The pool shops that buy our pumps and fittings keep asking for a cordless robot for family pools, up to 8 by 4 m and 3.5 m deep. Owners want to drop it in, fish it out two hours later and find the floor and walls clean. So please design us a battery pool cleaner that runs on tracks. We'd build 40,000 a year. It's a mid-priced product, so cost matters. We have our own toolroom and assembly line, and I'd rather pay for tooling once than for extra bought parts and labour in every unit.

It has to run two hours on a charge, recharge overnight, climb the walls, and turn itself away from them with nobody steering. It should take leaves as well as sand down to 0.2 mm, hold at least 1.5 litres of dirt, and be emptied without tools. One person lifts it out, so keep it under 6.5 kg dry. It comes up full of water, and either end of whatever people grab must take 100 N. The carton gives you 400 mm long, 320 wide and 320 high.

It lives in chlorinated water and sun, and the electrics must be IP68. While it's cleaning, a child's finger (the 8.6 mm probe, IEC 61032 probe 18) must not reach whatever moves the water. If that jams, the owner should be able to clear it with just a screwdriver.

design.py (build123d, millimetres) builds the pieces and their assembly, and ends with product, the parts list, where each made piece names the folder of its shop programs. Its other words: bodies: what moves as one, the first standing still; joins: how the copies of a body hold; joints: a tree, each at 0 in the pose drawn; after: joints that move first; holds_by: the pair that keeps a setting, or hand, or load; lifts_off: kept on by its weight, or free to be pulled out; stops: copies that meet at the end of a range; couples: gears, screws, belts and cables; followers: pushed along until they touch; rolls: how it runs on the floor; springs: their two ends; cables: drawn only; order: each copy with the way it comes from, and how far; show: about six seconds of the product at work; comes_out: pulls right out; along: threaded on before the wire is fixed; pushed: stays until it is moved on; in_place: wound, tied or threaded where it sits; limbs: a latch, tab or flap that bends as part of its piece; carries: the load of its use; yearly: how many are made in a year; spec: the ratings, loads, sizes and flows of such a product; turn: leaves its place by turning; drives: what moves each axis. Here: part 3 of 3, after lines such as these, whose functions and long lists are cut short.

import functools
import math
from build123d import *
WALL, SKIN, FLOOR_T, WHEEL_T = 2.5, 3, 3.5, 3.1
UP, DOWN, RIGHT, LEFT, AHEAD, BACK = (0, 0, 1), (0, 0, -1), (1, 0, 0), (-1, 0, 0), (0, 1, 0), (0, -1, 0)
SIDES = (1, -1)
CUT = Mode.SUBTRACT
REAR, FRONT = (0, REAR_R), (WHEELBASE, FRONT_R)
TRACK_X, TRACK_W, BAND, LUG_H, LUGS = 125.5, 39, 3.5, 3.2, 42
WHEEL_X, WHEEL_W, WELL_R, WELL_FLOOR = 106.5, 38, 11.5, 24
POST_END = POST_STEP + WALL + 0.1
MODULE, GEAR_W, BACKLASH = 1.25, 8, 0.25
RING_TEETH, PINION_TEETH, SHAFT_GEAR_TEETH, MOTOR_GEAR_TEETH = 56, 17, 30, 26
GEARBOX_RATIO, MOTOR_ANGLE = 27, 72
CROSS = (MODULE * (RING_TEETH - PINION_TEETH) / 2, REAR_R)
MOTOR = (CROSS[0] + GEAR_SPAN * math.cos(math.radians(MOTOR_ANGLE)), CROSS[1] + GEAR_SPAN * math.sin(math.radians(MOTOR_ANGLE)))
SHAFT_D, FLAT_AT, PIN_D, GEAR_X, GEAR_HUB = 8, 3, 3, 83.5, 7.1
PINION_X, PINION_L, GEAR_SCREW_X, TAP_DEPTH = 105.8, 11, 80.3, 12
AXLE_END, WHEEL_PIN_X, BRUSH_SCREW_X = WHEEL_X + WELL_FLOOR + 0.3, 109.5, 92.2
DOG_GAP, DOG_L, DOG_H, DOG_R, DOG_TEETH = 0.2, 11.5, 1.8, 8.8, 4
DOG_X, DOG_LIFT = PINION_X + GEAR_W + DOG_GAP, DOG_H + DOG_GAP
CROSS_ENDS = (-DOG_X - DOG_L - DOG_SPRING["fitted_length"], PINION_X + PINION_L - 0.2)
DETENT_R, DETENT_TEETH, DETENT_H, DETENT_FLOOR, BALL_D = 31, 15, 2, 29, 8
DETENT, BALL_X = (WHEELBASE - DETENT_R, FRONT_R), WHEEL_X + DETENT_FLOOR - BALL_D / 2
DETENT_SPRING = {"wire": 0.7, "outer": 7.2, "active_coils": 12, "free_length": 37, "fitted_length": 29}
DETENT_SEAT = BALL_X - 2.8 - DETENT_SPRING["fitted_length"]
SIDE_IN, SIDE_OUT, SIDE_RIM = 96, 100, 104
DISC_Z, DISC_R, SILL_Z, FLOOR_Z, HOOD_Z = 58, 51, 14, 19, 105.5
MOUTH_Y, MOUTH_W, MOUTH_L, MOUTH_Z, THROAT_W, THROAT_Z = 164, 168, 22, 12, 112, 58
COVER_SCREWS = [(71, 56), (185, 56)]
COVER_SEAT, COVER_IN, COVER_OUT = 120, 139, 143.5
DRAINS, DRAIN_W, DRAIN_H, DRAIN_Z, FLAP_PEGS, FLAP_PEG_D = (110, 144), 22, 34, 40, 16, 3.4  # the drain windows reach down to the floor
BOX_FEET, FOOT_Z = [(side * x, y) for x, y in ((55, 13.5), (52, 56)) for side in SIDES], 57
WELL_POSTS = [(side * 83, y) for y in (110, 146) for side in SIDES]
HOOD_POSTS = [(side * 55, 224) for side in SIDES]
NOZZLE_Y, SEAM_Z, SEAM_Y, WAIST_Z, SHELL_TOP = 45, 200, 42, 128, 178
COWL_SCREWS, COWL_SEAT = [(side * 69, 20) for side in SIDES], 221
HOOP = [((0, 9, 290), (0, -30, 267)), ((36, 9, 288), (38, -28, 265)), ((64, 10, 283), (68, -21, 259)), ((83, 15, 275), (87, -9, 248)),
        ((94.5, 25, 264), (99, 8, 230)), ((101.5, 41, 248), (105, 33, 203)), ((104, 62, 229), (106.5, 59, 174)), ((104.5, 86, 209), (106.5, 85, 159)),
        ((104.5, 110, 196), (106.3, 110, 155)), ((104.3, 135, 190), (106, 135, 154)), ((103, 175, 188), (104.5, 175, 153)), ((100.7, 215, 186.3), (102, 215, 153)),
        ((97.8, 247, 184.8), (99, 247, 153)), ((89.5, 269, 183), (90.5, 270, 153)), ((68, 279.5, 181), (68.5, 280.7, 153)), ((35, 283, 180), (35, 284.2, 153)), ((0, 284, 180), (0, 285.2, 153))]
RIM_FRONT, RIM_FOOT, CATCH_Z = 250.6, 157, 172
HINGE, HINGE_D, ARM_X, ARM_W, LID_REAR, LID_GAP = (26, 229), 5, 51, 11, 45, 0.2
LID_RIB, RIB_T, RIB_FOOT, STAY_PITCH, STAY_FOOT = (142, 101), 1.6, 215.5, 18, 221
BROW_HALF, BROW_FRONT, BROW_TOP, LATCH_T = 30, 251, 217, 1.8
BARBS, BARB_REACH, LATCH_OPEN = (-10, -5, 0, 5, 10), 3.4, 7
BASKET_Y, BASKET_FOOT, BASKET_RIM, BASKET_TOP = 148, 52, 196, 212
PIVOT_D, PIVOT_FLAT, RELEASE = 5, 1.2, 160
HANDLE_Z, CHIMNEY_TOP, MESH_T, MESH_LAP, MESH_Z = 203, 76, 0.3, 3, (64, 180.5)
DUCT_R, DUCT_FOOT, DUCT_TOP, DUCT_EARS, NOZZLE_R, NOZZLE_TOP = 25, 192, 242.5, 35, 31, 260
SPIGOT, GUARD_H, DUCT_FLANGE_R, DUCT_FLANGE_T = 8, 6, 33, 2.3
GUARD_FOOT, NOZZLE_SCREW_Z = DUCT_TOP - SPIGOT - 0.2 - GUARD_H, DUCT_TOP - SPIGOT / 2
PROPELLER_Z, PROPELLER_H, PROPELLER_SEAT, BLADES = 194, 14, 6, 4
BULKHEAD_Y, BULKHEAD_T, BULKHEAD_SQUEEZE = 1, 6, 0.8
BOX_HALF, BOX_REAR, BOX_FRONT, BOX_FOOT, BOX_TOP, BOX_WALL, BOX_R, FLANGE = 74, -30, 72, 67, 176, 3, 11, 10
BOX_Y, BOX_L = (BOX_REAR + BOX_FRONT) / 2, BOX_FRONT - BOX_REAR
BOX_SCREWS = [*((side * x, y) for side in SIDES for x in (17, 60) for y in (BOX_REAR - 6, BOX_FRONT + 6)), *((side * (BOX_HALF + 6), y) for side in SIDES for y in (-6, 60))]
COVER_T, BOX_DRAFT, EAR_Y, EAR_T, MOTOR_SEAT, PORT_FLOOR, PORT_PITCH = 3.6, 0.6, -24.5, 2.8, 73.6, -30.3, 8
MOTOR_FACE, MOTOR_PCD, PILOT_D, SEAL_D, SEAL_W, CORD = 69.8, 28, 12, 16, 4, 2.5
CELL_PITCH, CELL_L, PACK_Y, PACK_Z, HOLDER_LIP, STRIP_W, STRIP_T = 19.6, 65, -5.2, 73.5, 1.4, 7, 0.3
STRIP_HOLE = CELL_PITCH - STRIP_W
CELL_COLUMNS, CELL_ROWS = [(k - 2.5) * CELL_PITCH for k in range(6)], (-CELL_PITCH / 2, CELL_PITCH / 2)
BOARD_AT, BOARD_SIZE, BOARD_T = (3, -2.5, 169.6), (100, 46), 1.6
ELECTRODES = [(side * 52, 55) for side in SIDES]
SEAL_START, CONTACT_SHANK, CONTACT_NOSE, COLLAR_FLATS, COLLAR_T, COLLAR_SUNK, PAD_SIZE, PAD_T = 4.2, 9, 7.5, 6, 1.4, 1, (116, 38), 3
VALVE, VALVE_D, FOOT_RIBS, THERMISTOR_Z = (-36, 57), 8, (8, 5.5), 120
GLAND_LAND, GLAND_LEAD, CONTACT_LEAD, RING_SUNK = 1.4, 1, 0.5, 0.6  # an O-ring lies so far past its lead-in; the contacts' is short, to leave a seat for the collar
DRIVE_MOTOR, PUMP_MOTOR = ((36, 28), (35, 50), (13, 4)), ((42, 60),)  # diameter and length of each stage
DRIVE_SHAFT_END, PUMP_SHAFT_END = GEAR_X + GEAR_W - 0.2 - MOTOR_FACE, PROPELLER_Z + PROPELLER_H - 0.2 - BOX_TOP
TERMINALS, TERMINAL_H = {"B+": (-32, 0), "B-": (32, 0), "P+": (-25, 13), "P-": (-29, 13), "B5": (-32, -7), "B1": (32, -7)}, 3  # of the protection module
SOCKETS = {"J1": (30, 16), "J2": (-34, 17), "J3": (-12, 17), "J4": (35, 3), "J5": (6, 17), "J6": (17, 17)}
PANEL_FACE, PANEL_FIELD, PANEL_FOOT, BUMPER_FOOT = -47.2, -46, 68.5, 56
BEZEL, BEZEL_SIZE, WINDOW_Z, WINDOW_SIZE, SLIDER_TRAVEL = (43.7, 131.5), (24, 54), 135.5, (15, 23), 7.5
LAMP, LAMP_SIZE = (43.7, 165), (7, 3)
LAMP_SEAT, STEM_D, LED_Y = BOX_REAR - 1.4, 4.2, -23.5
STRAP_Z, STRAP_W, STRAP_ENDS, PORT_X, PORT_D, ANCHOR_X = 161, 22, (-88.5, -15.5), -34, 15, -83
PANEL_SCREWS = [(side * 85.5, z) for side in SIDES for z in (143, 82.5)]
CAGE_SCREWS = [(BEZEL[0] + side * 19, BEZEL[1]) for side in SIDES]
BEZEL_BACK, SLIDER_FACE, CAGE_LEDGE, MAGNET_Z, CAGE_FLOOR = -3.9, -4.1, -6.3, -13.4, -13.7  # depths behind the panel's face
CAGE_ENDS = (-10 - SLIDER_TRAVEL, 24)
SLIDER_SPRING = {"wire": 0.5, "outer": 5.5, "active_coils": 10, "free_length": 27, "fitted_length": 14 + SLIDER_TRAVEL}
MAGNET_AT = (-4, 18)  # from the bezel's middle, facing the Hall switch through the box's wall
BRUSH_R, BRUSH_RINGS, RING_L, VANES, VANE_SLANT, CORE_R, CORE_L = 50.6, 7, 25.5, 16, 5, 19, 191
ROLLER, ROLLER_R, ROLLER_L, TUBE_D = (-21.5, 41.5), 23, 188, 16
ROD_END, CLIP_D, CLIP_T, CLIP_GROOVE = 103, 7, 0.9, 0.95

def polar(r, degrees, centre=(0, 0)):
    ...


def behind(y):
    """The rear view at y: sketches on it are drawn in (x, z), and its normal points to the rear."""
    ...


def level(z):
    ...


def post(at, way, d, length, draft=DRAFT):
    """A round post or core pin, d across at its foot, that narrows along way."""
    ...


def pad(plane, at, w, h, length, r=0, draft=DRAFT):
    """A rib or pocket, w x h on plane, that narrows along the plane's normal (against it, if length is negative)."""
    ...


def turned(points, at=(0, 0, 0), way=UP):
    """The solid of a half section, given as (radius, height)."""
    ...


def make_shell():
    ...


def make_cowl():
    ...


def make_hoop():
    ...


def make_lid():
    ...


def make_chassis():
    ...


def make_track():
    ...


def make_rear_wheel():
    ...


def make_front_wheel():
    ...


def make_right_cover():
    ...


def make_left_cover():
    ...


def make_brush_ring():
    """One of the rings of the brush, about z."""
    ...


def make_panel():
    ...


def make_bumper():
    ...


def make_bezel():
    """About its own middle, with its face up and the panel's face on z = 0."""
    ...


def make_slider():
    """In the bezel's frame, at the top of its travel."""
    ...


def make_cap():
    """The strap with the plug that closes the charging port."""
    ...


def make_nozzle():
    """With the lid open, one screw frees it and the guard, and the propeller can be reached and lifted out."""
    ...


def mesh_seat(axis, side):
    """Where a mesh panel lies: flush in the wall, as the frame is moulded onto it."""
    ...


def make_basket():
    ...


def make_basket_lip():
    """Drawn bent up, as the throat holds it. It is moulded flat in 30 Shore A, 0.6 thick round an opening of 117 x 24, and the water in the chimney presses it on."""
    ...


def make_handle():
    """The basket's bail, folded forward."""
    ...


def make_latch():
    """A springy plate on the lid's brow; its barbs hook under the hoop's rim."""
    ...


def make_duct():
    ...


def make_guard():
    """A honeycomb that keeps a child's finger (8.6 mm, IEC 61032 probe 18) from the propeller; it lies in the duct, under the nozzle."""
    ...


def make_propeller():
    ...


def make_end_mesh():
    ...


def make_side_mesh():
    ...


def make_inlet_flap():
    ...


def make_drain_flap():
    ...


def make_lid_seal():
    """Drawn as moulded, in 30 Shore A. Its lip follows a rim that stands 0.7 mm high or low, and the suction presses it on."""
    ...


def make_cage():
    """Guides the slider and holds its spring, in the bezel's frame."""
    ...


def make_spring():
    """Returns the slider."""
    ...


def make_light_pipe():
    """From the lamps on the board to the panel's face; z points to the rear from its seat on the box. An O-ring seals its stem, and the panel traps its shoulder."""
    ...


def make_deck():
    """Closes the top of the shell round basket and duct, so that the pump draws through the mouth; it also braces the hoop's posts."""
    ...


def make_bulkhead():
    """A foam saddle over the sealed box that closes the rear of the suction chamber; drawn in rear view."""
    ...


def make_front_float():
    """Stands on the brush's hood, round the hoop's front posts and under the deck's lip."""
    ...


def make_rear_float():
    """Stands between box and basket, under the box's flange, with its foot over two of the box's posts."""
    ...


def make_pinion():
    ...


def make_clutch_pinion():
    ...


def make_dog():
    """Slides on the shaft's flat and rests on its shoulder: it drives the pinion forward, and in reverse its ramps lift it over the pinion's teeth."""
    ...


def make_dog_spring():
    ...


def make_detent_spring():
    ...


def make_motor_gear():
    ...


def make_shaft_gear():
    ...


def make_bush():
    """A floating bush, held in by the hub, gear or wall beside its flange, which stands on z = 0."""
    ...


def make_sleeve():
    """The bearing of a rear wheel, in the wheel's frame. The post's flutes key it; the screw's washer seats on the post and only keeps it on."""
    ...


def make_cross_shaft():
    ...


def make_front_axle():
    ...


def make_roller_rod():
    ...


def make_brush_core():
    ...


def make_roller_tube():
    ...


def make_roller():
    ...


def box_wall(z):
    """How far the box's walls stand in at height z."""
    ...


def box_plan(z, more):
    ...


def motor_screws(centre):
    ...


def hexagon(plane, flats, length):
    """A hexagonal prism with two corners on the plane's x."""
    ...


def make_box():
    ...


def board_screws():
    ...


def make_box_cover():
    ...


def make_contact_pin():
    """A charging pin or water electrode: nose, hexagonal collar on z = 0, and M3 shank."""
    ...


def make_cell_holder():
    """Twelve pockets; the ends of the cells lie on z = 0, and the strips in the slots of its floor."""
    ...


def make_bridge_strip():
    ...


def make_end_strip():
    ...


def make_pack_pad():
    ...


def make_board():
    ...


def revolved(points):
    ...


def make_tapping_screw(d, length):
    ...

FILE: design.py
def make_pan_screw(d, length):
    head, high = {3: (5.6, 2.4), 4: (8, 3.1)}[d]
    with BuildPart() as screw:
        add(turned([(0, -length), (0.38 * d, -length), (d / 2, 0.12 * d - length), (d / 2, 0), (head / 2, 0), (head / 2, 0.45 * high), (0.3 * head, high), (0, high)]))
        add([pad(level(high), (0, 0), w, h, -0.6 * high, draft=10) for w, h in ((d, 0.25 * d), (0.25 * d, d))], mode=CUT)
    return screw.part


def make_washer(bore, outside, thickness):
    return revolved([(bore / 2, 0), (outside / 2, 0), (outside / 2, thickness), (bore / 2, thickness)])


def make_dowel(length):
    r = PIN_D / 2
    return revolved([(0, 0), (r - 0.15, 0), (r, 0.5), (r, length - 0.5), (r - 0.15, length), (0, length)])


def make_ball():
    with BuildPart() as ball:
        Sphere(BALL_D / 2)
    return ball.part


def make_nut(d, flats, high):
    with BuildPart() as nut:
        add(hexagon(Plane.XY, flats, high))
        Hole(d / 2)
    return nut.part


def make_valve():
    """The water's pressure shuts it, gas from a cell opens it, and the box is leak-tested through it."""
    with BuildPart() as valve:
        add([post((0, 0, 0), DOWN, VALVE_D, 10, 0), hexagon(Plane.XY, 13, 3), post((0, 0, 3), UP, 12, 6, 0)])
        add(post((0, 0, -10), UP, 4, 13, 0), mode=CUT)
    return valve.part


def make_thermistor():
    """About the axis of the cell that it lies on."""
    with BuildPart() as bead:
        add(pad(level(-4), (0, 9.8), 4, 2.4, 8, draft=0))
        add(post((0, 0, -4), UP, 18.4, 8, 0), mode=CUT)
    return bead.part


def make_tag():
    with BuildPart() as tag:
        with BuildSketch():
            Circle(2.8)
            with Locations((5, 0)):
                Rectangle(8, 3)
            Circle(1.6, mode=CUT)
        extrude(amount=0.5)
    return tag.part


def make_clip():
    with BuildPart() as clip:
        with BuildSketch():
            Circle(7)
            Circle(CLIP_D / 2, mode=CUT)
            with Locations((5, 0)):
                Rectangle(10, 5.8, mode=CUT)
        extrude(amount=CLIP_T)
    return clip.part


def make_small_ring(bore):
    with BuildPart() as ring_:
        Torus(bore / 2 + 0.75, 0.75)
    return ring_.part


def make_box_ring():
    with BuildPart() as ring_:
        with BuildSketch(Plane.XZ.offset(-BOX_Y)):
            with Locations((BOX_HALF - 0.05, 0)):
                Circle(CORD / 2)
        sweep(path=box_plan(0, -0.05).outer_wire())
    return ring_.part


def make_lip_seal():
    r, out = SHAFT_D / 2, SEAL_D / 2
    return revolved([(r + 0.5, 0), (out, 0), (out, SEAL_W), (out - 1.2, SEAL_W), (out - 1.2, 1.2), (r + 1.4, 1.2), (r + 1.2, SEAL_W - 0.4), (r + 0.4, SEAL_W - 0.4), (r - 0.1, SEAL_W - 1.2), (r + 0.5, 1.8)])


def make_cell():
    return revolved([(0, 0), (8.8, 0), (9.2, 0.5), (9.2, 63.3), (8.8, 63.8), (3.3, 63.8), (3.3, CELL_L), (0, CELL_L)])


def make_magnet():
    return revolved([(0, 0), (2.85, 0), (3, 0.2), (3, 2.8), (2.85, 3), (0, 3)])


def make_protection():
    with BuildPart() as module:
        add(pad(Plane.XY, (0, 0), 70, 32, 1.6, 1, 0))
        add([pad(level(1.6), (x, y), 6, 5, 2.3, draft=0) for x in (-24, -16, -8) for y in (-6, 6)])
        add([pad(level(1.6), (12, 0), 10, 6, 1.6, draft=0), pad(level(1.6), (12, -12), 19, 5, 4, draft=0)])
        add([pad(level(1.6), at, 3, 3, TERMINAL_H, draft=0) for at in TERMINALS.values()])
    return module.part


def motor_case(steps):
    """A motor behind its face on z = 0: pilot, four M3 holes, and (diameter, length) of each stage."""
    with BuildPart() as case:
        z = 0
        for d, length in steps:
            add(post((0, 0, z), DOWN, d, length, 0))
            z -= length
        add(post((0, 0, 0), UP, PILOT_D, 2, 0))
        add([post((0, 0, 2), DOWN, SHAFT_D + 0.05, 14, 0), *(post((x, y, 0), DOWN, 3, 8, 0) for x, y in motor_screws((0, 0)))], mode=CUT)
    return case.part


def motor_shaft(flat, end):
    with BuildPart() as spindle:
        add(post((0, 0, -11.9), UP, SHAFT_D, end + 11.9, 0))
        chamfer(spindle.edges().group_by(Axis.Z)[-1], 0.5)
        add([pad(level(flat), (FLAT_AT + 2, 0), 4, 10, 20, draft=0), post((0, 0, end), DOWN, 4, TAP_DEPTH, 0)], mode=CUT)
    return spindle.part


def make_drive_motor():
    return motor_case(DRIVE_MOTOR)


def make_drive_shaft():
    return motor_shaft(GEAR_X - MOTOR_FACE, DRIVE_SHAFT_END)


def make_pump_motor():
    return motor_case(PUMP_MOTOR)


def make_pump_shaft():
    return motor_shaft(PROPELLER_Z + PROPELLER_SEAT - BOX_TOP, PUMP_SHAFT_END)


# ---------------------------------------------------------------- assembly

def facing(at, way, x_dir=None):
    return Plane(at, x_dir=x_dir, z_dir=way).location


def on_axle(x, at, x_dir=AHEAD):
    """A place on an axle across the robot, facing away from its middle."""
    return facing((x, *at), RIGHT if x >= 0 else LEFT, x_dir)


COVER_TOP, PACK_TOP = BOX_TOP + COVER_T, PACK_Z + CELL_L
BEZEL_FRAME = facing((BEZEL[0], PANEL_FIELD, BEZEL[1]), BACK, RIGHT)
LAMP_FRAME = facing((LAMP[0], LAMP_SEAT, LAMP[1]), BACK, RIGHT)
SPRING_ENDS = [(BEZEL[0], PANEL_FIELD - (CAGE_LEDGE + CAGE_FLOOR) / 2, BEZEL[1] + CAGE_ENDS[0] + h) for h in (0, SLIDER_SPRING["fitted_length"])]
MOTOR_TOOTH = (0, *polar(-1, MOTOR_ANGLE))
# Each contact: its seat, the way out of the box, the wall's thickness, and the way its tag points
CONTACTS = [*(((PORT_X + side * PORT_PITCH / 2, PORT_FLOOR, STRAP_Z), BACK, BOX_REAR + BOX_WALL + box_wall(STRAP_Z - 9) - PORT_FLOOR, DOWN) for side in SIDES),
            *(((x, y, COVER_TOP), UP, COVER_T, BACK) for x, y in ELECTRODES)]
CELLS = [(x, PACK_Y + y, k % 2) for k, x in enumerate(CELL_COLUMNS) for y in CELL_ROWS]
BRIDGES = [((a + b) / 2, PACK_Y, PACK_TOP if k % 2 else PACK_Z - STRIP_T) for k, (a, b) in enumerate(zip(CELL_COLUMNS, CELL_COLUMNS[1:]))]
PROTECTION_Z, WARM_CELL = PACK_TOP + HOLDER_LIP, CELLS[7][:2]

if __name__ == "__main__":
    track, rear_wheel, front_wheel, brush_ring, bush, sleeve = make_track(), make_rear_wheel(), make_front_wheel(), make_brush_ring(), make_bush(), make_sleeve()
    end_mesh, side_mesh, drain_flap, contact_pin, holder = make_end_mesh(), make_side_mesh(), make_drain_flap(), make_contact_pin(), make_cell_holder()
    bridge_strip, end_strip, cell, lip_seal, clip = make_bridge_strip(), make_end_strip(), make_cell(), make_lip_seal(), make_clip()
    small_ring, tag, nut, brush_screw = make_small_ring(2.8), make_tag(), make_nut(3, 5.5, 2.4), make_pan_screw(3, 25)
    short_screw, screw, foot_screw = make_tapping_screw(2.9, 9.5), make_tapping_screw(2.9, 13), make_tapping_screw(3.5, 13)
    post_screw, wheel_screw, motor_screw, shaft_screw = make_tapping_screw(3.5, 38), make_tapping_screw(4.2, 19), make_pan_screw(3, 10), make_pan_screw(4, 10)
    bonded_seal, washer = make_washer(3.1, 6.4, 1.2), make_washer(4.3, 12, 1)
    motor_seats = [*(facing((MOTOR_SEAT, *at), RIGHT) for at in motor_screws(MOTOR)), *(Pos(x, y, COVER_TOP) for x, y in motor_screws((0, NOZZLE_Y)))]
    shaft_ends = [on_axle(GEAR_X + GEAR_W, MOTOR), Pos(0, NOZZLE_Y, PROPELLER_Z + PROPELLER_H), on_axle(PINION_X + PINION_L, CROSS), on_axle(CROSS_ENDS[0], CROSS),
                  on_axle(AXLE_END, FRONT), on_axle(-AXLE_END, FRONT)]
    post_ends = [on_axle(side * POST_END, REAR) for side in SIDES]
    contact_seats = [(facing(at, way, tail), wall) for at, way, wall, tail in CONTACTS]
    assembly = Compound(children=[
        make_chassis(),  # Chassis-1
        make_shell(),  # Upper shell-1
        make_cowl(),  # Cowl-1
        make_hoop(),  # Hoop-1
        make_lid(),  # Lid-1
        make_latch(),  # Lid latch-1
        Pos(0, BASKET_Y, RIB_FOOT) * make_lid_seal(),  # Lid seal-1
        make_basket(),  # Basket-1
        make_basket_lip(),  # Basket lip-1
        make_handle(),  # Basket handle-1
        *[mesh_seat(1, side) * end_mesh for side in SIDES],  # End mesh
        *[mesh_seat(0, side) * side_mesh for side in SIDES],  # Side mesh
        Pos(0, MOUTH_Y + 1.5, CHIMNEY_TOP) * make_inlet_flap(),  # Inlet flap-1
        *[on_axle(side * SIDE_OUT, (y, DRAIN_Z + 4), (0, side, 0)) * drain_flap for side in SIDES for y in DRAINS],  # Drain flap
        make_panel(),  # Rear panel-1
        make_bumper(),  # Bumper-1
        make_cap(),  # Port cap-1
        BEZEL_FRAME * make_bezel(),  # Slider bezel-1
        BEZEL_FRAME * make_slider(),  # Slider-1
        BEZEL_FRAME * make_cage(),  # Slider cage-1
        BEZEL_FRAME * Pos(*MAGNET_AT, MAGNET_Z) * make_magnet(),  # Magnet-1
        Pos(SPRING_ENDS[0]) * make_spring(),  # Slider spring-1
        LAMP_FRAME * make_light_pipe(),  # Light pipe-1
        LAMP_FRAME * Pos(0, 0, -GLAND_LEAD - RING_SUNK) * make_small_ring(4),  # Pipe O ring-1
        make_right_cover(),  # Right side cover-1
        make_left_cover(),  # Left side cover-1
        *[Pos(side * TRACK_X, 0, 0) * track for side in SIDES],  # Track
        *[on_axle(side * WHEEL_X, REAR, DOWN) * rear_wheel for side in SIDES],  # Rear wheel
        *[on_axle(side * WHEEL_X, REAR) * sleeve for side in SIDES],  # Wheel bearing
        *[on_axle(side * WHEEL_X, FRONT, DOWN) * front_wheel for side in SIDES],  # Front wheel
        on_axle(0, FRONT, DOWN) * make_front_axle(),  # Front axle-1
        on_axle(0, FRONT, DOWN) * make_brush_core(),  # Brush core-1
        *[facing((RING_L * (BRUSH_RINGS / 2 - k - 1), *FRONT), RIGHT, DOWN) * brush_ring for k in range(BRUSH_RINGS)],  # Brush ring
        on_axle(0, ROLLER) * make_roller(),  # Foam roller-1
        on_axle(0, ROLLER) * make_roller_tube(),  # Roller tube-1
        on_axle(0, ROLLER) * make_roller_rod(),  # Roller rod-1
        *[on_axle(side * x, at) * bush for x, at in ((SIDE_RIM, CROSS), (SIDE_RIM, FRONT), (ROLLER_L / 2, ROLLER)) for side in SIDES],  # Bush
        on_axle(0, CROSS) * make_cross_shaft(),  # Cross shaft-1
        on_axle(GEAR_X, CROSS, UP) * make_shaft_gear(),  # Shaft gear-1
        on_axle(PINION_X, CROSS) * make_pinion(),  # Drive pinion-1
        on_axle(-PINION_X, CROSS) * make_clutch_pinion(),  # Clutch pinion-1
        on_axle(-DOG_X, CROSS) * make_dog(),  # Clutch dog-1
        on_axle(-DOG_X - DOG_L, CROSS) * make_dog_spring(),  # Clutch spring-1
        on_axle(-DETENT_SEAT, DETENT) * make_detent_spring(),  # Detent spring-1
        on_axle(-BALL_X, DETENT) * make_ball(),  # Detent ball-1
        on_axle(GEAR_X, MOTOR, MOTOR_TOOTH) * make_motor_gear(),  # Motor gear-1
        on_axle(MOTOR_FACE, MOTOR) * make_drive_motor(),  # Drive motor-1
        on_axle(MOTOR_FACE, MOTOR, MOTOR_TOOTH) * make_drive_shaft(),  # Drive motor shaft-1
        Pos(0, NOZZLE_Y, BOX_TOP) * make_pump_motor(),  # Pump motor-1
        Pos(0, NOZZLE_Y, BOX_TOP) * make_pump_shaft(),  # Pump motor shaft-1
        Pos(0, NOZZLE_Y, PROPELLER_Z) * make_propeller(),  # Propeller-1
        Pos(0, NOZZLE_Y, 0) * make_duct(),  # Duct-1
        Pos(0, NOZZLE_Y, GUARD_FOOT) * make_guard(),  # Guard-1
        Pos(0, NOZZLE_Y, 0) * make_nozzle(),  # Nozzle-1
        make_deck(),  # Deck-1
        behind(BULKHEAD_Y + BULKHEAD_T / 2).location * make_bulkhead(),  # Bulkhead-1
        make_front_float(),  # Front float-1
        make_rear_float(),  # Rear float-1
        make_box(),  # Sealed box-1
        make_box_cover(),  # Box cover-1
        Pos(0, 0, BOX_TOP - 0.8) * make_box_ring(),  # Box O ring-1
        *[face * Pos(0, 0, SEAL_START + k * SEAL_W) * lip_seal for face in (on_axle(MOTOR_FACE, MOTOR), Pos(0, NOZZLE_Y, BOX_TOP)) for k in range(2)],  # Lip seal
        *[seat * contact_pin for seat, _ in contact_seats],  # Contact pin
        *[seat * Pos(0, 0, -CONTACT_LEAD - RING_SUNK) * small_ring for seat, _ in contact_seats],  # Pin O ring
        *[seat * Pos(0, 0, -wall - 0.5) * tag for seat, wall in contact_seats],  # Ring terminal
        *[seat * Pos(0, 0, -wall - 2.9) * nut for seat, wall in contact_seats],  # Nut
        Pos(*VALVE, COVER_TOP) * make_valve(),  # Relief valve-1
        Pos(*VALVE, COVER_TOP - GLAND_LEAD - RING_SUNK) * make_small_ring(VALVE_D),  # Valve O ring-1
        Pos(*VALVE, BOX_TOP - 4) * make_nut(VALVE_D, 13, 4),  # Valve nut-1
        Pos(BOARD_AT) * Rot(0, 180, 0) * make_board(),  # Main board-1
        Pos(0, PACK_Y, BOX_FOOT + BOX_WALL) * make_pack_pad(),  # Battery pad-1
        *[facing((0, PACK_Y, z), way, RIGHT) * holder for z, way in ((PACK_Z, UP), (PACK_TOP, DOWN))],  # Cell holder
        *[(facing((x, y, PACK_TOP), DOWN) if upset else Pos(x, y, PACK_Z)) * cell for x, y, upset in CELLS],  # Cell
        *[Pos(at) * bridge_strip for at in BRIDGES],  # Bridge strip
        *[Pos(x, PACK_Y, PACK_TOP) * end_strip for x in (CELL_COLUMNS[0], CELL_COLUMNS[-1])],  # End strip
        Pos(0, PACK_Y, PROTECTION_Z) * make_protection(),  # Protection module-1
        Pos(*WARM_CELL, THERMISTOR_Z) * make_thermistor(),  # Thermistor-1
        Pos(WHEEL_PIN_X, FRONT[0], FRONT[1] - 7) * make_dowel(14),  # Cross pin-1
        Pos(GEAR_SCREW_X, CROSS[0], CROSS[1] + GEAR_HUB - 0.05) * make_pan_screw(3, 16),  # Gear screw-1
        *[facing((side * BRUSH_SCREW_X, FRONT[0], FRONT[1] - CORE_R + 0.05), DOWN) * brush_screw for side in SIDES],  # Brush screw
        *[on_axle(side * (SIDE_OUT + 0.22), ROLLER, AHEAD) * clip for side in SIDES],  # E clip
        *[seat * washer for seat in shaft_ends + post_ends],  # Shaft washer
        *[seat * Pos(0, 0, 1) * shaft_screw for seat in shaft_ends],  # Shaft screw
        *[seat * bonded_seal for seat in motor_seats],  # Sealing washer
        *[seat * Pos(0, 0, 1.2) * motor_screw for seat in motor_seats],  # Motor screw
        *[Pos(x, y, COVER_TOP) * screw for x, y in BOX_SCREWS],  # Box screw
        *[Pos(side * DUCT_EARS, NOZZLE_Y, DUCT_FOOT + DUCT_FLANGE_T) * screw for side in SIDES],  # Duct screw
        *[facing((x, EAR_Y + EAR_T, z), AHEAD) * screw for x, z in PANEL_SCREWS],  # Panel screw
        *[on_axle(side * (COVER_SEAT + 2), at) * screw for side in SIDES for at in COVER_SCREWS],  # Side cover screw
        *[facing((x, y, BOARD_AT[2] - BOARD_T), DOWN) * short_screw for x, y in board_screws()],  # Board screw
        *[facing((x, PANEL_FIELD - CAGE_LEDGE + 6.1, z), AHEAD) * short_screw for x, z in CAGE_SCREWS],  # Cage screw
        facing((0, NOZZLE_Y + DUCT_R + 3.15, NOZZLE_SCREW_Z), AHEAD) * screw,  # Nozzle screw-1
        *[facing((x, y, FOOT_Z - FLOOR_T), DOWN) * foot_screw for x, y in BOX_FEET],  # Foot screw
        *[facing((x, y, COWL_SEAT - WALL), DOWN) * foot_screw for x, y in COWL_SCREWS],  # Cowl screw
        *[facing((x, y, HOOD_Z), DOWN) * post_screw for x, y in WELL_POSTS + HOOD_POSTS],  # Hoop screw
        *[seat * Pos(0, 0, 1) * wheel_screw for seat in post_ends],  # Wheel screw
    ])


def copies(name, *numbers):
    """The names of copies: those numbered, or all up to one number."""
    return [f"{name}-{k}" for k in (numbers if len(numbers) > 1 else range(1, numbers[0] + 1))]


def put(names, way, travel):
    return {"put": [names] if isinstance(names, str) else names, "from": way, "travel": travel}


def on_shaft(k, way):
    """The washer and the locked screw on the end of a shaft."""
    return [put(f"Shaft washer-{k}", way, 25), put(f"Shaft screw-{k}", way, 30)]


def ringed(stem, o_ring, way, inward):
    """A stem that takes its O-ring first, and goes into its gland with it."""
    name = f"ringed {stem.lower()}"
    return [{"group": name, "steps": [{"put": [stem]}, put(o_ring, inward, 15)]}, put(f"@{name}", way, 30)]


def contacts(first, way, inward):
    pair = (first, first + 1)
    pins = [step for k in pair for step in ringed(f"Contact pin-{k}", f"Pin O ring-{k}", way, inward)]
    return [*pins, put(copies("Ring terminal", *pair), inward, 12), put(copies("Nut", *pair), inward, 12)]


def made(folder, material, finish, **more):
    return {"folder": folder, "material": material, "finish": finish, **more}


def bought(name, **more):
    return {"bought": name, "finish": "stainless steel", **more}


def tapped(d, pitch, start, end):
    return {"male": False, "d": d, "pitch": pitch, "from": start, "to": end}


def hinge(name, body, at, axis=LEFT, on="frame", **more):
    return {"name": name, "type": "hinge", "on": on, "moves": body, "at": at, "axis": axis, **more}


def lead(d, finish, *points):
    return {"d": d, "finish": finish, "through": [["frame", at, way] for at, way in points]}


def terminal(name):
    x, y = TERMINALS[name]
    return x, PACK_Y + y, PROTECTION_Z + 1.6 + TERMINAL_H


def socket(name, along=0.0):
    """Where a lead enters its plug under the board."""
    x, y = SOCKETS[name]
    return BOARD_AT[0] - x + along, BOARD_AT[1] + y, BOARD_AT[2] - BOARD_T - 7


def service_loop(k):
    """Slack beside the pump motor, so that the box's cover lifts 100 mm and its plugs can be reached."""
    x = -30 - 2.4 * k
    return ((x, 26, 152), AHEAD), ((x - 3, 44, 136), DOWN), ((x - 6, 31, 120), BACK), ((x - 6, 20, 134), UP)


DARK, MATT, LIGHT, BLACK, YELLOW, WHITE = "#58595b plastic", "#646567 plastic", "#b4b4b2 plastic", "#1d1d1f plastic", "#f2e205 plastic", "#eeece4 plastic"
RED_WIRE, BLACK_WIRE = "red plastic", "black plastic"
DRIVE_UNIT = f"planetary gear motor 36 mm, 24 V DC 15 W, {GEARBOX_RATIO}:1, 133 rpm, 0.8 N m"
PUMP_UNIT = "brushless DC motor 42 x 60 with built-in driver, 24 V 40 W, 3000 rpm"
FACE_THREADS = [tapped(3, 0.5, (x, y, 0), (x, y, -8)) for x, y in motor_screws((0, 0))]
DRIVE_TAIL = MOTOR_FACE - DRIVE_MOTOR[0][1] - DRIVE_MOTOR[1][1]
PUMP_TAIL = BOX_TOP - PUMP_MOTOR[0][1]
CLICK = 360 / DOG_TEETH * SHAFT_GEAR_TEETH / MOTOR_GEAR_TEETH  # degrees of the drive from one tooth of the dog to the next

product = {
    "name": "Cordless tracked pool cleaner",
    "yearly": 40000,
    "pieces": {
        "Chassis": made("chassis", "PP-GF30", "#2b2b2d plastic"),
        "Upper shell": made("shell", "ASA", DARK),
        "Cowl": made("cowl", "ASA", DARK),
        "Hoop": made("hoop", "ASA", MATT),
        "Lid": made("lid", "PC", "clear"),
        "Lid latch": made("latch", "PC", "#8b8d90 plastic"),
        "Lid seal": made("lid_seal", "silicone", "clear"),
        "Basket": made("basket", "PP", BLACK),
        "Basket lip": made("basket_lip", "TPE", "grey rubber"),
        "Basket handle": made("handle", "PP-GF30", BLACK),
        "End mesh": made("end_mesh", "fabric", "#c9cacc plastic"),  # 150 micron polyester that the water passes through, drawn as sheet
        "Side mesh": made("side_mesh", "fabric", "#c9cacc plastic"),  # likewise
        "Inlet flap": made("inlet_flap", "silicone", "grey rubber"),
        "Drain flap": made("drain_flap", "silicone", "black rubber"),
        "Rear panel": made("panel", "ASA", LIGHT),
        "Bumper": made("bumper", "ASA", LIGHT),
        "Port cap": made("cap", "TPE", "#747577 plastic"),
        "Slider bezel": made("bezel", "ASA", YELLOW),
        "Slider": made("slider", "acetal (POM)", YELLOW),
        "Slider cage": made("cage", "ASA", LIGHT),
        "Slider spring": made("spring", "stainless steel 304", "stainless steel"),
        "Light pipe": made("light_pipe", "PC", "#39e619 plastic"),
        "Right side cover": made("right_cover", "ASA", "#a9a8a5 plastic"),
        "Left side cover": made("left_cover", "ASA", "#a9a8a5 plastic"),
        "Track": made("track", "rubber EPDM", "#303032 rubber"),  # 80 Shore A; moulded as an oval, not as a round ring
        "Rear wheel": made("rear_wheel", "acetal (POM)", "#323133 plastic"),
        "Front wheel": made("front_wheel", "acetal (POM)", "#323133 plastic"),
        "Wheel bearing": made("sleeve", "HDPE", BLACK),
        "Front axle": made("front_axle", "stainless steel 316", "stainless steel", threads=[
            *(tapped(4, 0.7, (0, 0, side * AXLE_END), (0, 0, side * (AXLE_END - TAP_DEPTH))) for side in SIDES),
            *(tapped(3, 0.5, (SHAFT_D / 2, 0, side * BRUSH_SCREW_X), (-SHAFT_D / 2, 0, side * BRUSH_SCREW_X)) for side in SIDES)]),
        "Brush core": made("brush_core", "PVC", "grey plastic"),
        "Brush ring": made("brush_ring", "TPE", "#a3a3a6 plastic"),
        "Foam roller": made("roller", "foam", "#39393a rubber"),
        "Roller tube": made("roller_tube", "stainless steel 316", "stainless steel"),
        "Roller rod": made("roller_rod", "stainless steel 316", "stainless steel"),
        "Bush": made("bush", "acetal (POM)", BLACK),
        "Cross shaft": made("cross_shaft", "stainless steel 316", "stainless steel", threads=[
            *(tapped(4, 0.7, (0, 0, z), (0, 0, z + way * TAP_DEPTH)) for z, way in zip(CROSS_ENDS, SIDES)),
            tapped(3, 0.5, (0, SHAFT_D / 2, GEAR_SCREW_X), (0, -SHAFT_D / 2, GEAR_SCREW_X))]),
        "Shaft gear": made("shaft_gear", "acetal (POM)", WHITE),
        "Drive pinion": made("pinion", "PBT-GF30", WHITE),
        "Clutch pinion": made("clutch_pinion", "PBT-GF30", WHITE),
        "Clutch dog": made("dog", "acetal (POM)", WHITE),
        "Clutch spring": made("dog_spring", "stainless steel 304", "stainless steel"),
        "Detent spring": made("detent_spring", "stainless steel 304", "stainless steel"),
        "Motor gear": made("motor_gear", "PBT-GF30", WHITE),
        "Propeller": made("propeller", "PP-GF30", BLACK),
        "Duct": made("duct", "ASA", YELLOW),
        "Guard": made("guard", "ASA", YELLOW),
        "Nozzle": made("nozzle", "ASA", YELLOW),
        "Deck": made("deck", "ASA", BLACK),
        "Bulkhead": made("bulkhead", "foam", "black rubber"),  # closed-cell EPDM
        "Front float": made("front_float", "foam", "dark grey rubber"),  # both floats are rigid closed-cell EPP
        "Rear float": made("rear_float", "foam", "dark grey rubber"),
        "Sealed box": made("box", "PBT-GF30 V0", BLACK),
        "Box cover": made("box_cover", "PBT-GF30 V0", BLACK),
        "Contact pin": made("contact_pin", "stainless steel 316", "stainless steel", threads=[{"male": True, "d": 3, "pitch": 0.5, "from": (0, 0, -CONTACT_SHANK), "to": (0, 0, -2.5)}]),
        "Main board": made("board", "FR4", "green plastic"),
        "Battery pad": made("pack_pad", "foam", "black rubber"),
        "Cell holder": made("cell_holder", "PC-ABS V0", BLACK),
        "Bridge strip": made("bridge_strip", "steel DC01", "steel"),  # both strips are bought nickel-plated and spot-welded to the cells
        "End strip": made("end_strip", "steel DC01", "steel"),
        # Both motors are ordered with an 8 mm stainless shaft, flatted and tapped, and a 12 mm pilot.
        "Drive motor": bought(DRIVE_UNIT, material="steel", grams=400, threads=FACE_THREADS),
        "Drive motor shaft": bought(DRIVE_UNIT, material="stainless steel", grams=9, threads=[tapped(4, 0.7, (0, 0, DRIVE_SHAFT_END), (0, 0, DRIVE_SHAFT_END - TAP_DEPTH))]),
        "Pump motor": bought(PUMP_UNIT, finish="black paint", material="steel", grams=450, threads=FACE_THREADS),
        "Pump motor shaft": bought(PUMP_UNIT, material="stainless steel", grams=15, threads=[tapped(4, 0.7, (0, 0, PUMP_SHAFT_END), (0, 0, PUMP_SHAFT_END - TAP_DEPTH))]),
        "Cell": bought("lithium-ion cell 18650, 3.6 V 3.2 Ah", finish="#3d7fc4 paint", material="steel", grams=49),
        "Protection module": bought("6S lithium-ion protection module 10 A with balancer and fuse", finish="green plastic", material="FR4", grams=18),
        "Lip seal": bought("rotary shaft seal 8 x 16 x 4, FKM", finish="#5a3a2a rubber", material="rubber FKM", grams=1),
        "Box O ring": bought("O-ring 150 x 2.5, EPDM", finish="black rubber", material="rubber EPDM", grams=3),
        "Pin O ring": bought("ORING 2.8x1.5", finish="black rubber"),
        "Pipe O ring": bought("ORING 4x1.5", finish="black rubber"),
        "Valve O ring": bought("ORING 8x1.5", finish="black rubber"),
        "Relief valve": bought("pressure relief valve M8, opens at 0.3 bar, 316 with EPDM seat", material="stainless steel 316", grams=9, threads=[
            {"male": True, "d": VALVE_D, "pitch": 1.25, "from": (0, 0, -10), "to": (0, 0, -2.5)}]),
        "Valve nut": bought("ISO4035 M8"),
        "Thermistor": bought("NTC thermistor 10 kohm, surface type, on leads", finish="black plastic", material="PC", grams=0.1),
        "Ring terminal": bought("ring terminal M3, tinned", finish="tin", material="brass", grams=0.15),
        "Nut": bought("ISO4032 M3"),
        "Magnet": bought("MAGNET 6x3", finish="black paint"),  # N42, epoxy-coated
        "Cross pin": bought("ISO2338 3x14"),
        "Detent ball": bought("BALL 8"),  # 316
        "Gear screw": bought("ISO7045 M3x16"),
        "Brush screw": bought("ISO7045 M3x25"),
        "E clip": bought("DIN6799 7"),
        "Shaft washer": bought("large washer ISO 7093 M4, A4", material="stainless steel 316", grams=0.8),
        "Shaft screw": bought("ISO7045 M4x10"),  # with a threadlocker patch, as are the other machine screws and the nuts; all screws are A4
        "Sealing washer": bought("bonded seal M3, 3.1 x 6.4 x 1.2, A4 with EPDM lip", material="stainless steel 316", grams=0.2),
        "Motor screw": bought("ISO7045 M3x10"),

        **{name: bought("TAPPING 2.9x13") for name in ("Box screw", "Duct screw", "Nozzle screw", "Panel screw", "Side cover screw")},
        **{name: bought("TAPPING 2.9x9.5") for name in ("Board screw", "Cage screw")},
        **{name: bought("TAPPING 3.5x13") for name in ("Foot screw", "Cowl screw")},
        "Hoop screw": bought("TAPPING 3.5x38"),
        "Wheel screw": bought("TAPPING 4.2x19"),
    },
    "bodies": {
        "frame": ["Chassis-1"],
        "motor shaft": ["Drive motor shaft-1", "Motor gear-1", "Shaft washer-1", "Shaft screw-1"],
        "propeller": ["Pump motor shaft-1", "Propeller-1", "Shaft washer-2", "Shaft screw-2"],
        "cross shaft": ["Cross shaft-1", "Shaft gear-1", "Gear screw-1", "Drive pinion-1", "Clutch spring-1", *copies("Shaft washer", 3, 4), *copies("Shaft screw", 3, 4)],
        "clutch dog": ["Clutch dog-1"],
        "clutch pinion": ["Clutch pinion-1"],
        "detent ball": ["Detent ball-1"],
        "right rear wheel": ["Rear wheel-1"],
        "left rear wheel": ["Rear wheel-2"],
        "brush": ["Front axle-1", "Front wheel-1", "Cross pin-1", *copies("Brush screw", 2), "Brush core-1", *copies("Brush ring", BRUSH_RINGS), *copies("Shaft washer", 5, 6), *copies("Shaft screw", 5, 6)],
        "left front wheel": ["Front wheel-2"],
        "roller": ["Roller tube-1", "Foam roller-1", *copies("Bush", 5, 6)],
        "lid": ["Lid-1", "Lid latch-1", "Lid seal-1"],
        "basket": ["Basket-1", "Basket lip-1", *copies("End mesh", 2), *copies("Side mesh", 2), "Inlet flap-1"],
        "basket handle": ["Basket handle-1"],
        "slider": ["Slider-1", "Magnet-1"],
    },
    "joins": [
        ["Lid latch-1", "Lid-1", "weld"], ["Lid seal-1", "Lid-1", "press"], ["Bulkhead-1", "Sealed box-1", "glue"],
        *[["Basket-1", mesh, "overmould"] for mesh in copies("End mesh", 2) + copies("Side mesh", 2)],
        ["Basket lip-1", "Basket-1", "overmould"],
        # The flaps are stretched over pegs, and bend open under the water
        ["Inlet flap-1", "Basket-1", "press"], *[[name, "Chassis-1", "press"] for name in copies("Drain flap", 4)],
        ["Foam roller-1", "Roller tube-1", "glue"],
        ["Port cap-1", "Rear panel-1", "snap"],
        *[[f"Lip seal-{k}", "Sealed box-1" if k < 3 else "Box cover-1", "press"] for k in range(1, 5)],
        ["Cross pin-1", "Front axle-1", "press"],
        *[[name, "Roller rod-1", "snap"] for name in copies("E clip", 2)],
        *[[f"Bridge strip-{k + 1}", f"Cell-{2 * k + n}", "weld"] for k in range(5) for n in range(1, 5)],
        *[[f"End strip-{k + 1}", f"Cell-{10 * k + n}", "weld"] for k in range(2) for n in (1, 2)],
        ["Protection module-1", "Cell holder-2", "glue"], ["Battery pad-1", "Sealed box-1", "glue"], ["Thermistor-1", "Cell-8", "glue"],
    ],
    "joints": [
        hinge("drive", "motor shaft", (GEAR_X, *MOTOR)),
        hinge("propeller", "propeller", (0, NOZZLE_Y, PROPELLER_Z), UP),  # anticlockwise from above: it drives the water up, and its drag tightens its screw
        hinge("cross shaft", "cross shaft", (0, *CROSS)),
        hinge("steering clutch", "clutch pinion", (-PINION_X, *CROSS)),
        {"name": "clutch dog", "type": "slide", "on": "cross shaft", "moves": "clutch dog", "at": (-DOG_X, *CROSS), "axis": LEFT, "range": [0, DOG_LIFT]},
        {"name": "detent", "type": "slide", "on": "frame", "moves": "detent ball", "at": (-BALL_X, *DETENT), "axis": RIGHT, "range": [0, DETENT_H]},
        hinge("right rear wheel", "right rear wheel", (TRACK_X, *REAR)),
        hinge("left rear wheel", "left rear wheel", (-TRACK_X, *REAR)),
        hinge("brush", "brush", (TRACK_X, *FRONT)),
        hinge("left front wheel", "left front wheel", (-TRACK_X, *FRONT)),
        hinge("roller", "roller", (0, *ROLLER)),
        hinge("lid", "lid", (0, *HINGE), RIGHT, range=[0, 90], after={"latch": LATCH_OPEN}, holds_by="hand"),
        {"name": "basket", "type": "slide", "on": "frame", "moves": "basket", "at": (0, BASKET_Y, BASKET_FOOT), "axis": UP, "range": [0, 160], "comes_out": True, "lifts_off": True,
         "after": {"latch": LATCH_OPEN, "lid": 90}, "holds_by": "hand"},
        hinge("basket handle", "basket handle", (0, BASKET_Y, HANDLE_Z), RIGHT, "basket", range=[0, 180], after={"latch": LATCH_OPEN, "lid": 90}),  # lifted by hand, it falls back on the rim
        {"name": "slider", "type": "slide", "on": "frame", "moves": "slider", "at": (BEZEL[0], PANEL_FIELD + 5, WINDOW_Z), "axis": DOWN, "range": [0, SLIDER_TRAVEL]},
    ],
    "limbs": [{"name": "latch", "of": "Lid latch-1", "box": [(-BROW_HALF, RIM_FRONT - BARB_REACH - 1, CATCH_Z - 12), (BROW_HALF, BROW_FRONT + 4, BROW_TOP - 18)],
               "at": (0, BROW_FRONT + 1.5, BROW_TOP - 18), "axis": RIGHT, "range": [0, LATCH_OPEN]}],
    "stops": [{"joint": "slider", "at": at, "between": ["Slider-1", "Slider cage-1"]} for at in (0, SLIDER_TRAVEL)]
    + [{"joint": "basket handle", "at": at, "between": ["Basket handle-1", "Basket-1"]} for at in (0, 180)],
    "springs": [{"copy": "Slider spring-1", "from": ["frame", SPRING_ENDS[0]], "to": ["slider", SPRING_ENDS[1]]},
                {"copy": "Clutch spring-1", "from": ["cross shaft", (CROSS_ENDS[0], *CROSS)], "to": ["clutch dog", (-DOG_X - DOG_L, *CROSS)]},
                {"copy": "Detent spring-1", "from": ["frame", (-DETENT_SEAT, *DETENT)], "to": ["detent ball", (-DETENT_SEAT - DETENT_SPRING["fitted_length"], *DETENT)]}],
    "couples": [
        {"follows": "cross shaft", "drive": "drive", "ratio": -MOTOR_GEAR_TEETH / SHAFT_GEAR_TEETH, "between": ["Shaft gear-1", "Motor gear-1"]},
        {"follows": "right rear wheel", "drive": "cross shaft", "ratio": PINION_TEETH / RING_TEETH, "between": ["Rear wheel-1", "Drive pinion-1"]},
        {"follows": "left rear wheel", "drive": "steering clutch", "ratio": PINION_TEETH / RING_TEETH, "between": ["Rear wheel-2", "Clutch pinion-1"]},
        {"follows": "brush", "drive": "right rear wheel", "between": ["Front wheel-1", "Rear wheel-1"], "belt": "Track-1"},
        {"follows": "left front wheel", "drive": "left rear wheel", "between": ["Front wheel-2", "Rear wheel-2"], "belt": "Track-2"},
    ],
    # Forward, the dog drives both tracks alike. In reverse it clicks over, the detent holds the left track, and the right one backs the robot round
    # for as long as the controller likes: with the tracks' skid, a quarter turn takes 0.8 m of track, or 5 s. Going forward gives none of it back.
    # The skid and the dog's drag pull at the left track with under 4 N; the detent holds 6 N or more, and a hand can turn the wheel past it.
    "followers": [{"joint": "steering clutch", "between": ["Clutch pinion-1", "Clutch dog-1"], "pushed": True},
                  {"joint": "clutch dog", "between": ["Clutch dog-1", "Clutch pinion-1"], "toward": -1},
                  {"joint": "detent", "between": ["Detent ball-1", "Front wheel-2"], "toward": -1}],
    "rolls": {"along": AHEAD, "wheels": [["brush", *copies("Brush ring", BRUSH_RINGS)]], "driven_by": "brush"},
    "drives": [  # speeds at 21.6 V; peaks at the board's current limits
        {"joint": "drive", "by": ["Drive motor-1", "Drive motor shaft-1"], "rated": 0.8, "peak": 1.1, "speed": 720},
        {"joint": "propeller", "by": ["Pump motor-1", "Pump motor shaft-1"], "rated": 0.12, "peak": 0.15, "speed": 16200},
    ],
    # Rails. Pack: 21.6 V (25.2 V full), 6.4 Ah, through the protection module and J1 to a 5 A fuse; 3.8 A at most. Logic: 3.3 V, 30 mA, from the board's regulator.
    # Charge: 25.2 V, 1 A, from the charging pins by J4 through a diode and a switch to the pack; a trickle past the switch wakes a flat pack.
    # Motors: one high-side switch feeds both. Drive motor: H-bridge and shunt, 1.18 A peak, two wires from J2. Pump motor: shunt, 2.6 A peak, four cores from J3.
    # Balance leads: from each bridge strip to the protection module, counted up from B-. Water electrodes: J5. Thermistor, on the cell between the motors: two cores to J6.
    # The slider's Hall switch and the tilt sensor are on the board; the slider starts and stops the cycle, and pushed down it opens the motors' switch without the controller.
    "cables": [
        *[lead(1.8, finish, ((x, PACK_Y, PACK_TOP + STRIP_T), UP), ((0.83 * x, PACK_Y, PACK_TOP + 13), (-x, 0, 0)), (terminal(name), DOWN))
          for x, name, finish in ((CELL_COLUMNS[0], "B+", RED_WIRE), (CELL_COLUMNS[-1], "B-", BLACK_WIRE))],
        *[lead(1.8, finish, (terminal(name), UP), *service_loop(k), (socket("J1", along), UP)) for name, k, along, finish in (("P+", 1, 2, RED_WIRE), ("P-", 2, -2, BLACK_WIRE))],
        lead(1.6, BLACK_WIRE, ((WARM_CELL[0], WARM_CELL[1] + 10.1, THERMISTOR_Z + 4), UP), ((4, 17.5, 136), (-0.6, 0.1, 1)), ((-18, 18, 150), LEFT), *service_loop(0), (socket("J6"), UP)),
        *[lead(0.8, "white plastic", ((x + STRIP_HOLE / 2, y, z), LEFT), ((x, y, z + 8), UP), ((x, y, PACK_TOP + 4), UP), ((0.9 * x, y - 4, PACK_TOP + 11), (-x, -30, 0)), (terminal(name), DOWN))
          for (x, y, z), name in ((BRIDGES[0], "B5"), (BRIDGES[4], "B1"))],
        *[lead(0.8, "white plastic", ((x + STRIP_HOLE / 2, y, z + STRIP_T), LEFT), ((x, y, PROTECTION_Z), UP)) for x, y, z in BRIDGES[1:4]],
        *[lead(1.5, finish, ((DRIVE_TAIL, MOTOR[0] + way * 11, MOTOR[1] + 4), LEFT), ((DRIVE_TAIL - 18, MOTOR[0] + way * 5, 108), UP), ((-10, 20.5, 118 + 2 * way), RIGHT),
               ((30, 23, 114 + way), (1, 0.6, 0)), ((52 + way, 46, 128), UP), ((44 + 1.25 * way, 26, 146), (-0.4, -1, 0.4)), (socket("J2", 1.25 * way), UP)) for way, finish in ((1, RED_WIRE), (-1, BLACK_WIRE))],
        lead(3.4, BLACK_WIRE, ((21, NOZZLE_Y, PUMP_TAIL + 6), RIGHT), ((32, 32, 134), UP), (socket("J3"), UP)),
        *[lead(1.3, finish, ((PORT_X + side * PORT_PITCH / 2, BOX_REAR + BOX_WALL + 1, STRAP_Z - 8), AHEAD), ((PORT_X + 2 + side * 1.25, -8, 151), AHEAD),
               *service_loop(3.5 - side / 2), (socket("J4", side * 1.25), UP))
          for side, finish in ((1, RED_WIRE), (-1, BLACK_WIRE))],
        *[lead(1.1, "white plastic", ((x, y - 8, BOX_TOP - 0.8), (0, -1, -0.6)), ((x * 0.7, 27, 156), (-x, -20, -10)),
               ((socket("J5")[0] + x / 6, 20.5, 151), (-x, 0, 0)), (socket("J5", x / 52), UP)) for x, y in ELECTRODES],
    ],
    "order": [
        {"group": "pack", "steps": [
            {"put": ["Cell holder-1"]}, put(copies("Cell", 12), UP, 20), put("Cell holder-2", UP, 20),
            put(copies("Bridge strip", 1, 3, 5), DOWN, 10), put(copies("Bridge strip", 2, 4) + copies("End strip", 2), UP, 10), put("Protection module-1", UP, 10), put("Thermistor-1", AHEAD, 10)]},
        {"group": "cover", "steps": [
            {"put": ["Box cover-1"]}, put("Lip seal-3", UP, 20), put("Lip seal-4", UP, 20), *contacts(3, UP, DOWN),
            *ringed("Relief valve-1", "Valve O ring-1", UP, DOWN), put("Valve nut-1", DOWN, 15),
            put(["Pump motor-1", "Pump motor shaft-1"], DOWN, 70), put(copies("Sealing washer", 5, 6, 7, 8), UP, 20), put(copies("Motor screw", 5, 6, 7, 8), UP, 25),
            put("Main board-1", DOWN, 50), put(copies("Board screw", 4), DOWN, 50)]},
        {"group": "panel", "steps": [
            {"put": ["Rear panel-1"]}, put("Slider bezel-1", AHEAD, 30),
            {"group": "slider", "steps": [{"put": ["Slider-1"]}, put("Magnet-1", AHEAD, 10)]},
            {"group": "cage", "steps": [{"put": ["Slider cage-1"]}, put("Slider spring-1", BACK, 20), put("@slider", BACK, 20)]},
            put("@cage", AHEAD, 30), put(copies("Cage screw", 2), AHEAD, 30)]},
        {"group": "motor unit", "steps": [
            {"put": ["Sealed box-1"]}, put("Lip seal-1", RIGHT, 25), put("Lip seal-2", RIGHT, 25), *contacts(1, BACK, AHEAD),
            {"put": ["Battery pad-1"], "path": [(0, 0, 25), (0, 8, 0), (0, 0, 90)]}, {"put": ["@pack"], "path": [(0, 0, 1), (0, 0.3, 0), (0, 0, 7), (0, 6, 0), (0, 0, 105)]},
            {"put": ["Drive motor-1", "Drive motor shaft-1"], "path": [(-26, 0, 0), (0, 0, 115)]}, put(copies("Sealing washer", 4), RIGHT, 25), put(copies("Motor screw", 4), RIGHT, 30),
            *ringed("Light pipe-1", "Pipe O ring-1", BACK, AHEAD), put("Box O ring-1", UP, 15), put("@cover", UP, 75), put(copies("Box screw", len(BOX_SCREWS)), UP, 30),
            put("Bumper-1", BACK, 40), put("@panel", BACK, 40), put(copies("Panel screw", 4), AHEAD, 20),
            put("Motor gear-1", RIGHT, 20), *on_shaft(1, RIGHT), put("Propeller-1", UP, 25), *on_shaft(2, UP),
            put("Duct-1", UP, 30), put(copies("Duct screw", 2), UP, 60), put("Guard-1", UP, 20), put("Nozzle-1", UP, 15), put("Nozzle screw-1", AHEAD, 20), put("Port cap-1", BACK, 20),
            {"put": ["Bulkhead-1"], "in_place": "opened"}]},
        {"group": "roller", "steps": [{"put": ["Roller tube-1"]}, put("Foam roller-1", RIGHT, 195), put("Bush-5", RIGHT, 15), put("Bush-6", LEFT, 15)]},
        {"group": "brush", "steps": [{"put": ["Brush core-1"]}, *[put(name, LEFT, 195) for name in copies("Brush ring", BRUSH_RINGS)]]},
        {"group": "axle", "steps": [{"put": ["Front axle-1"]}, put("Cross pin-1", UP, 20)]},
        {"group": "basket", "steps": [
            {"put": copies("End mesh", 2) + copies("Side mesh", 2)}, put("Basket-1", DOWN, 170), put("Basket lip-1", DOWN, 20), put("Inlet flap-1", UP, 150),
            {**put("Basket handle-1", (0, *polar(1, RELEASE - 90)), 30), "turn": {"at": (0, BASKET_Y, HANDLE_Z), "axis": RIGHT, "angle": RELEASE}}]},
        {"group": "lid", "steps": [{"put": ["Lid-1"]}, put("Lid latch-1", AHEAD, 15), put("Lid seal-1", DOWN, 45)]},
        {"group": "top", "steps": [
            {"put": ["Upper shell-1"]}, put("Front float-1", UP, 80), put("Deck-1", UP, 70), put("Hoop-1", UP, 110),
            put("@basket", UP, 160), {"put": ["@lid"], "path": [(0, 0, 20), (0, 120, 0), (0, 0, 110)]},
            {"put": ["Cowl-1"], "path": [(0, 0, 0.5), (0, -100, 0)]}, put(copies("Cowl screw", 2), DOWN, 140)]},
        {"put": ["Chassis-1"]},
        put(copies("Bush", 1, 3) + copies("Drain flap", 1, 2), RIGHT, 30), put(copies("Bush", 2, 4) + copies("Drain flap", 3, 4), LEFT, 30),
        put("@roller", BACK, 60), put("Roller rod-1", RIGHT, 235), put(copies("E clip", 2), BACK, 12),
        put("Shaft gear-1", UP, 90), put("Cross shaft-1", RIGHT, 255), put("Gear screw-1", UP, 80),
        put("Rear float-1", UP, 110), put("@motor unit", UP, 110), put(copies("Foot screw", 4), DOWN, 70),
        put("@top", UP, 215), put(copies("Hoop screw", 6), DOWN, 140),
        put("@brush", (0, 1, -1), 110), put("@axle", RIGHT, 265), put(copies("Brush screw", 2), DOWN, 80),
        put("Drive pinion-1", RIGHT, 25), *on_shaft(3, RIGHT), put("Clutch pinion-1", LEFT, 25), put("Clutch dog-1", LEFT, 25), put("Clutch spring-1", LEFT, 20), *on_shaft(4, LEFT),
        put("Detent spring-1", LEFT, 50), put("Detent ball-1", LEFT, 20),
        *[step for k, way in ((1, RIGHT), (2, LEFT)) for step in (
            put([f"Rear wheel-{k}", f"Front wheel-{k}"], way, 45), put(f"Wheel bearing-{k}", way, 45), put(f"Shaft washer-{6 + k}", way, 25), put(f"Wheel screw-{k}", way, 40), *on_shaft(4 + k, way),
            {"put": [f"Track-{k}"], "in_place": "opened"},  # endless, and stretched on over the wheels
            put("Right side cover-1" if k == 1 else "Left side cover-1", way, 30), put(copies("Side cover screw", 2 * k - 1, 2 * k), way, 40))],
    ],
    "show": [
        {"move": {"slider": SLIDER_TRAVEL}, "seconds": 0.3},
        {"move": {"slider": 0}, "light": True, "seconds": 0.3},
        {"move": {"drive": -9 * CLICK, "propeller": 2700}, "seconds": 1.4, "steady": True},
        {"move": {"clutch dog": DOG_LIFT}, "seconds": 0.1},
        {"move": {"drive": -CLICK, "clutch dog": DOG_LIFT, "propeller": 4860}, "seconds": 1.2, "steady": True},
        {"move": {"clutch dog": 0}, "seconds": 0.1},
        {"move": {"drive": -6 * CLICK, "propeller": 6300}, "seconds": 0.8, "steady": True},
        {"move": {"latch": LATCH_OPEN}, "seconds": 0.2},
        {"move": {"lid": 90}, "seconds": 0.9},
        {"move": {"basket handle": 90}, "seconds": 0.4},
        {"move": {"basket": 150}, "seconds": 0.9},
    ],
    "carries": [{"on": ["Hoop-1"], "newtons": 100, "way": UP}],  # lifted out full of water
    # Water: mouth, throat, inlet flap, basket, mesh, the chamber under the deck, propeller, guard, nozzle; about 6.7 m3/h, three quarters of it by the mouth.
    # Under water it weighs about 4 N, with its buoyancy about 3.5 mm above its centre of mass; the jet's 4.5 N hold it to a wall.
    "spec": {"size": [290, 360, 290], "grams": 5800, "volts": 21.6, "watts": 55, "ip": 68, "run_hours": 2,
             "loads": [{"on": "Hoop-1", "newtons": 100, "way": way, "at": [(a + b) / 2 for a, b in zip(*HOOP[end])]} for end, way in ((0, UP), (-1, (0, 0.95, 0.3)))]},
}
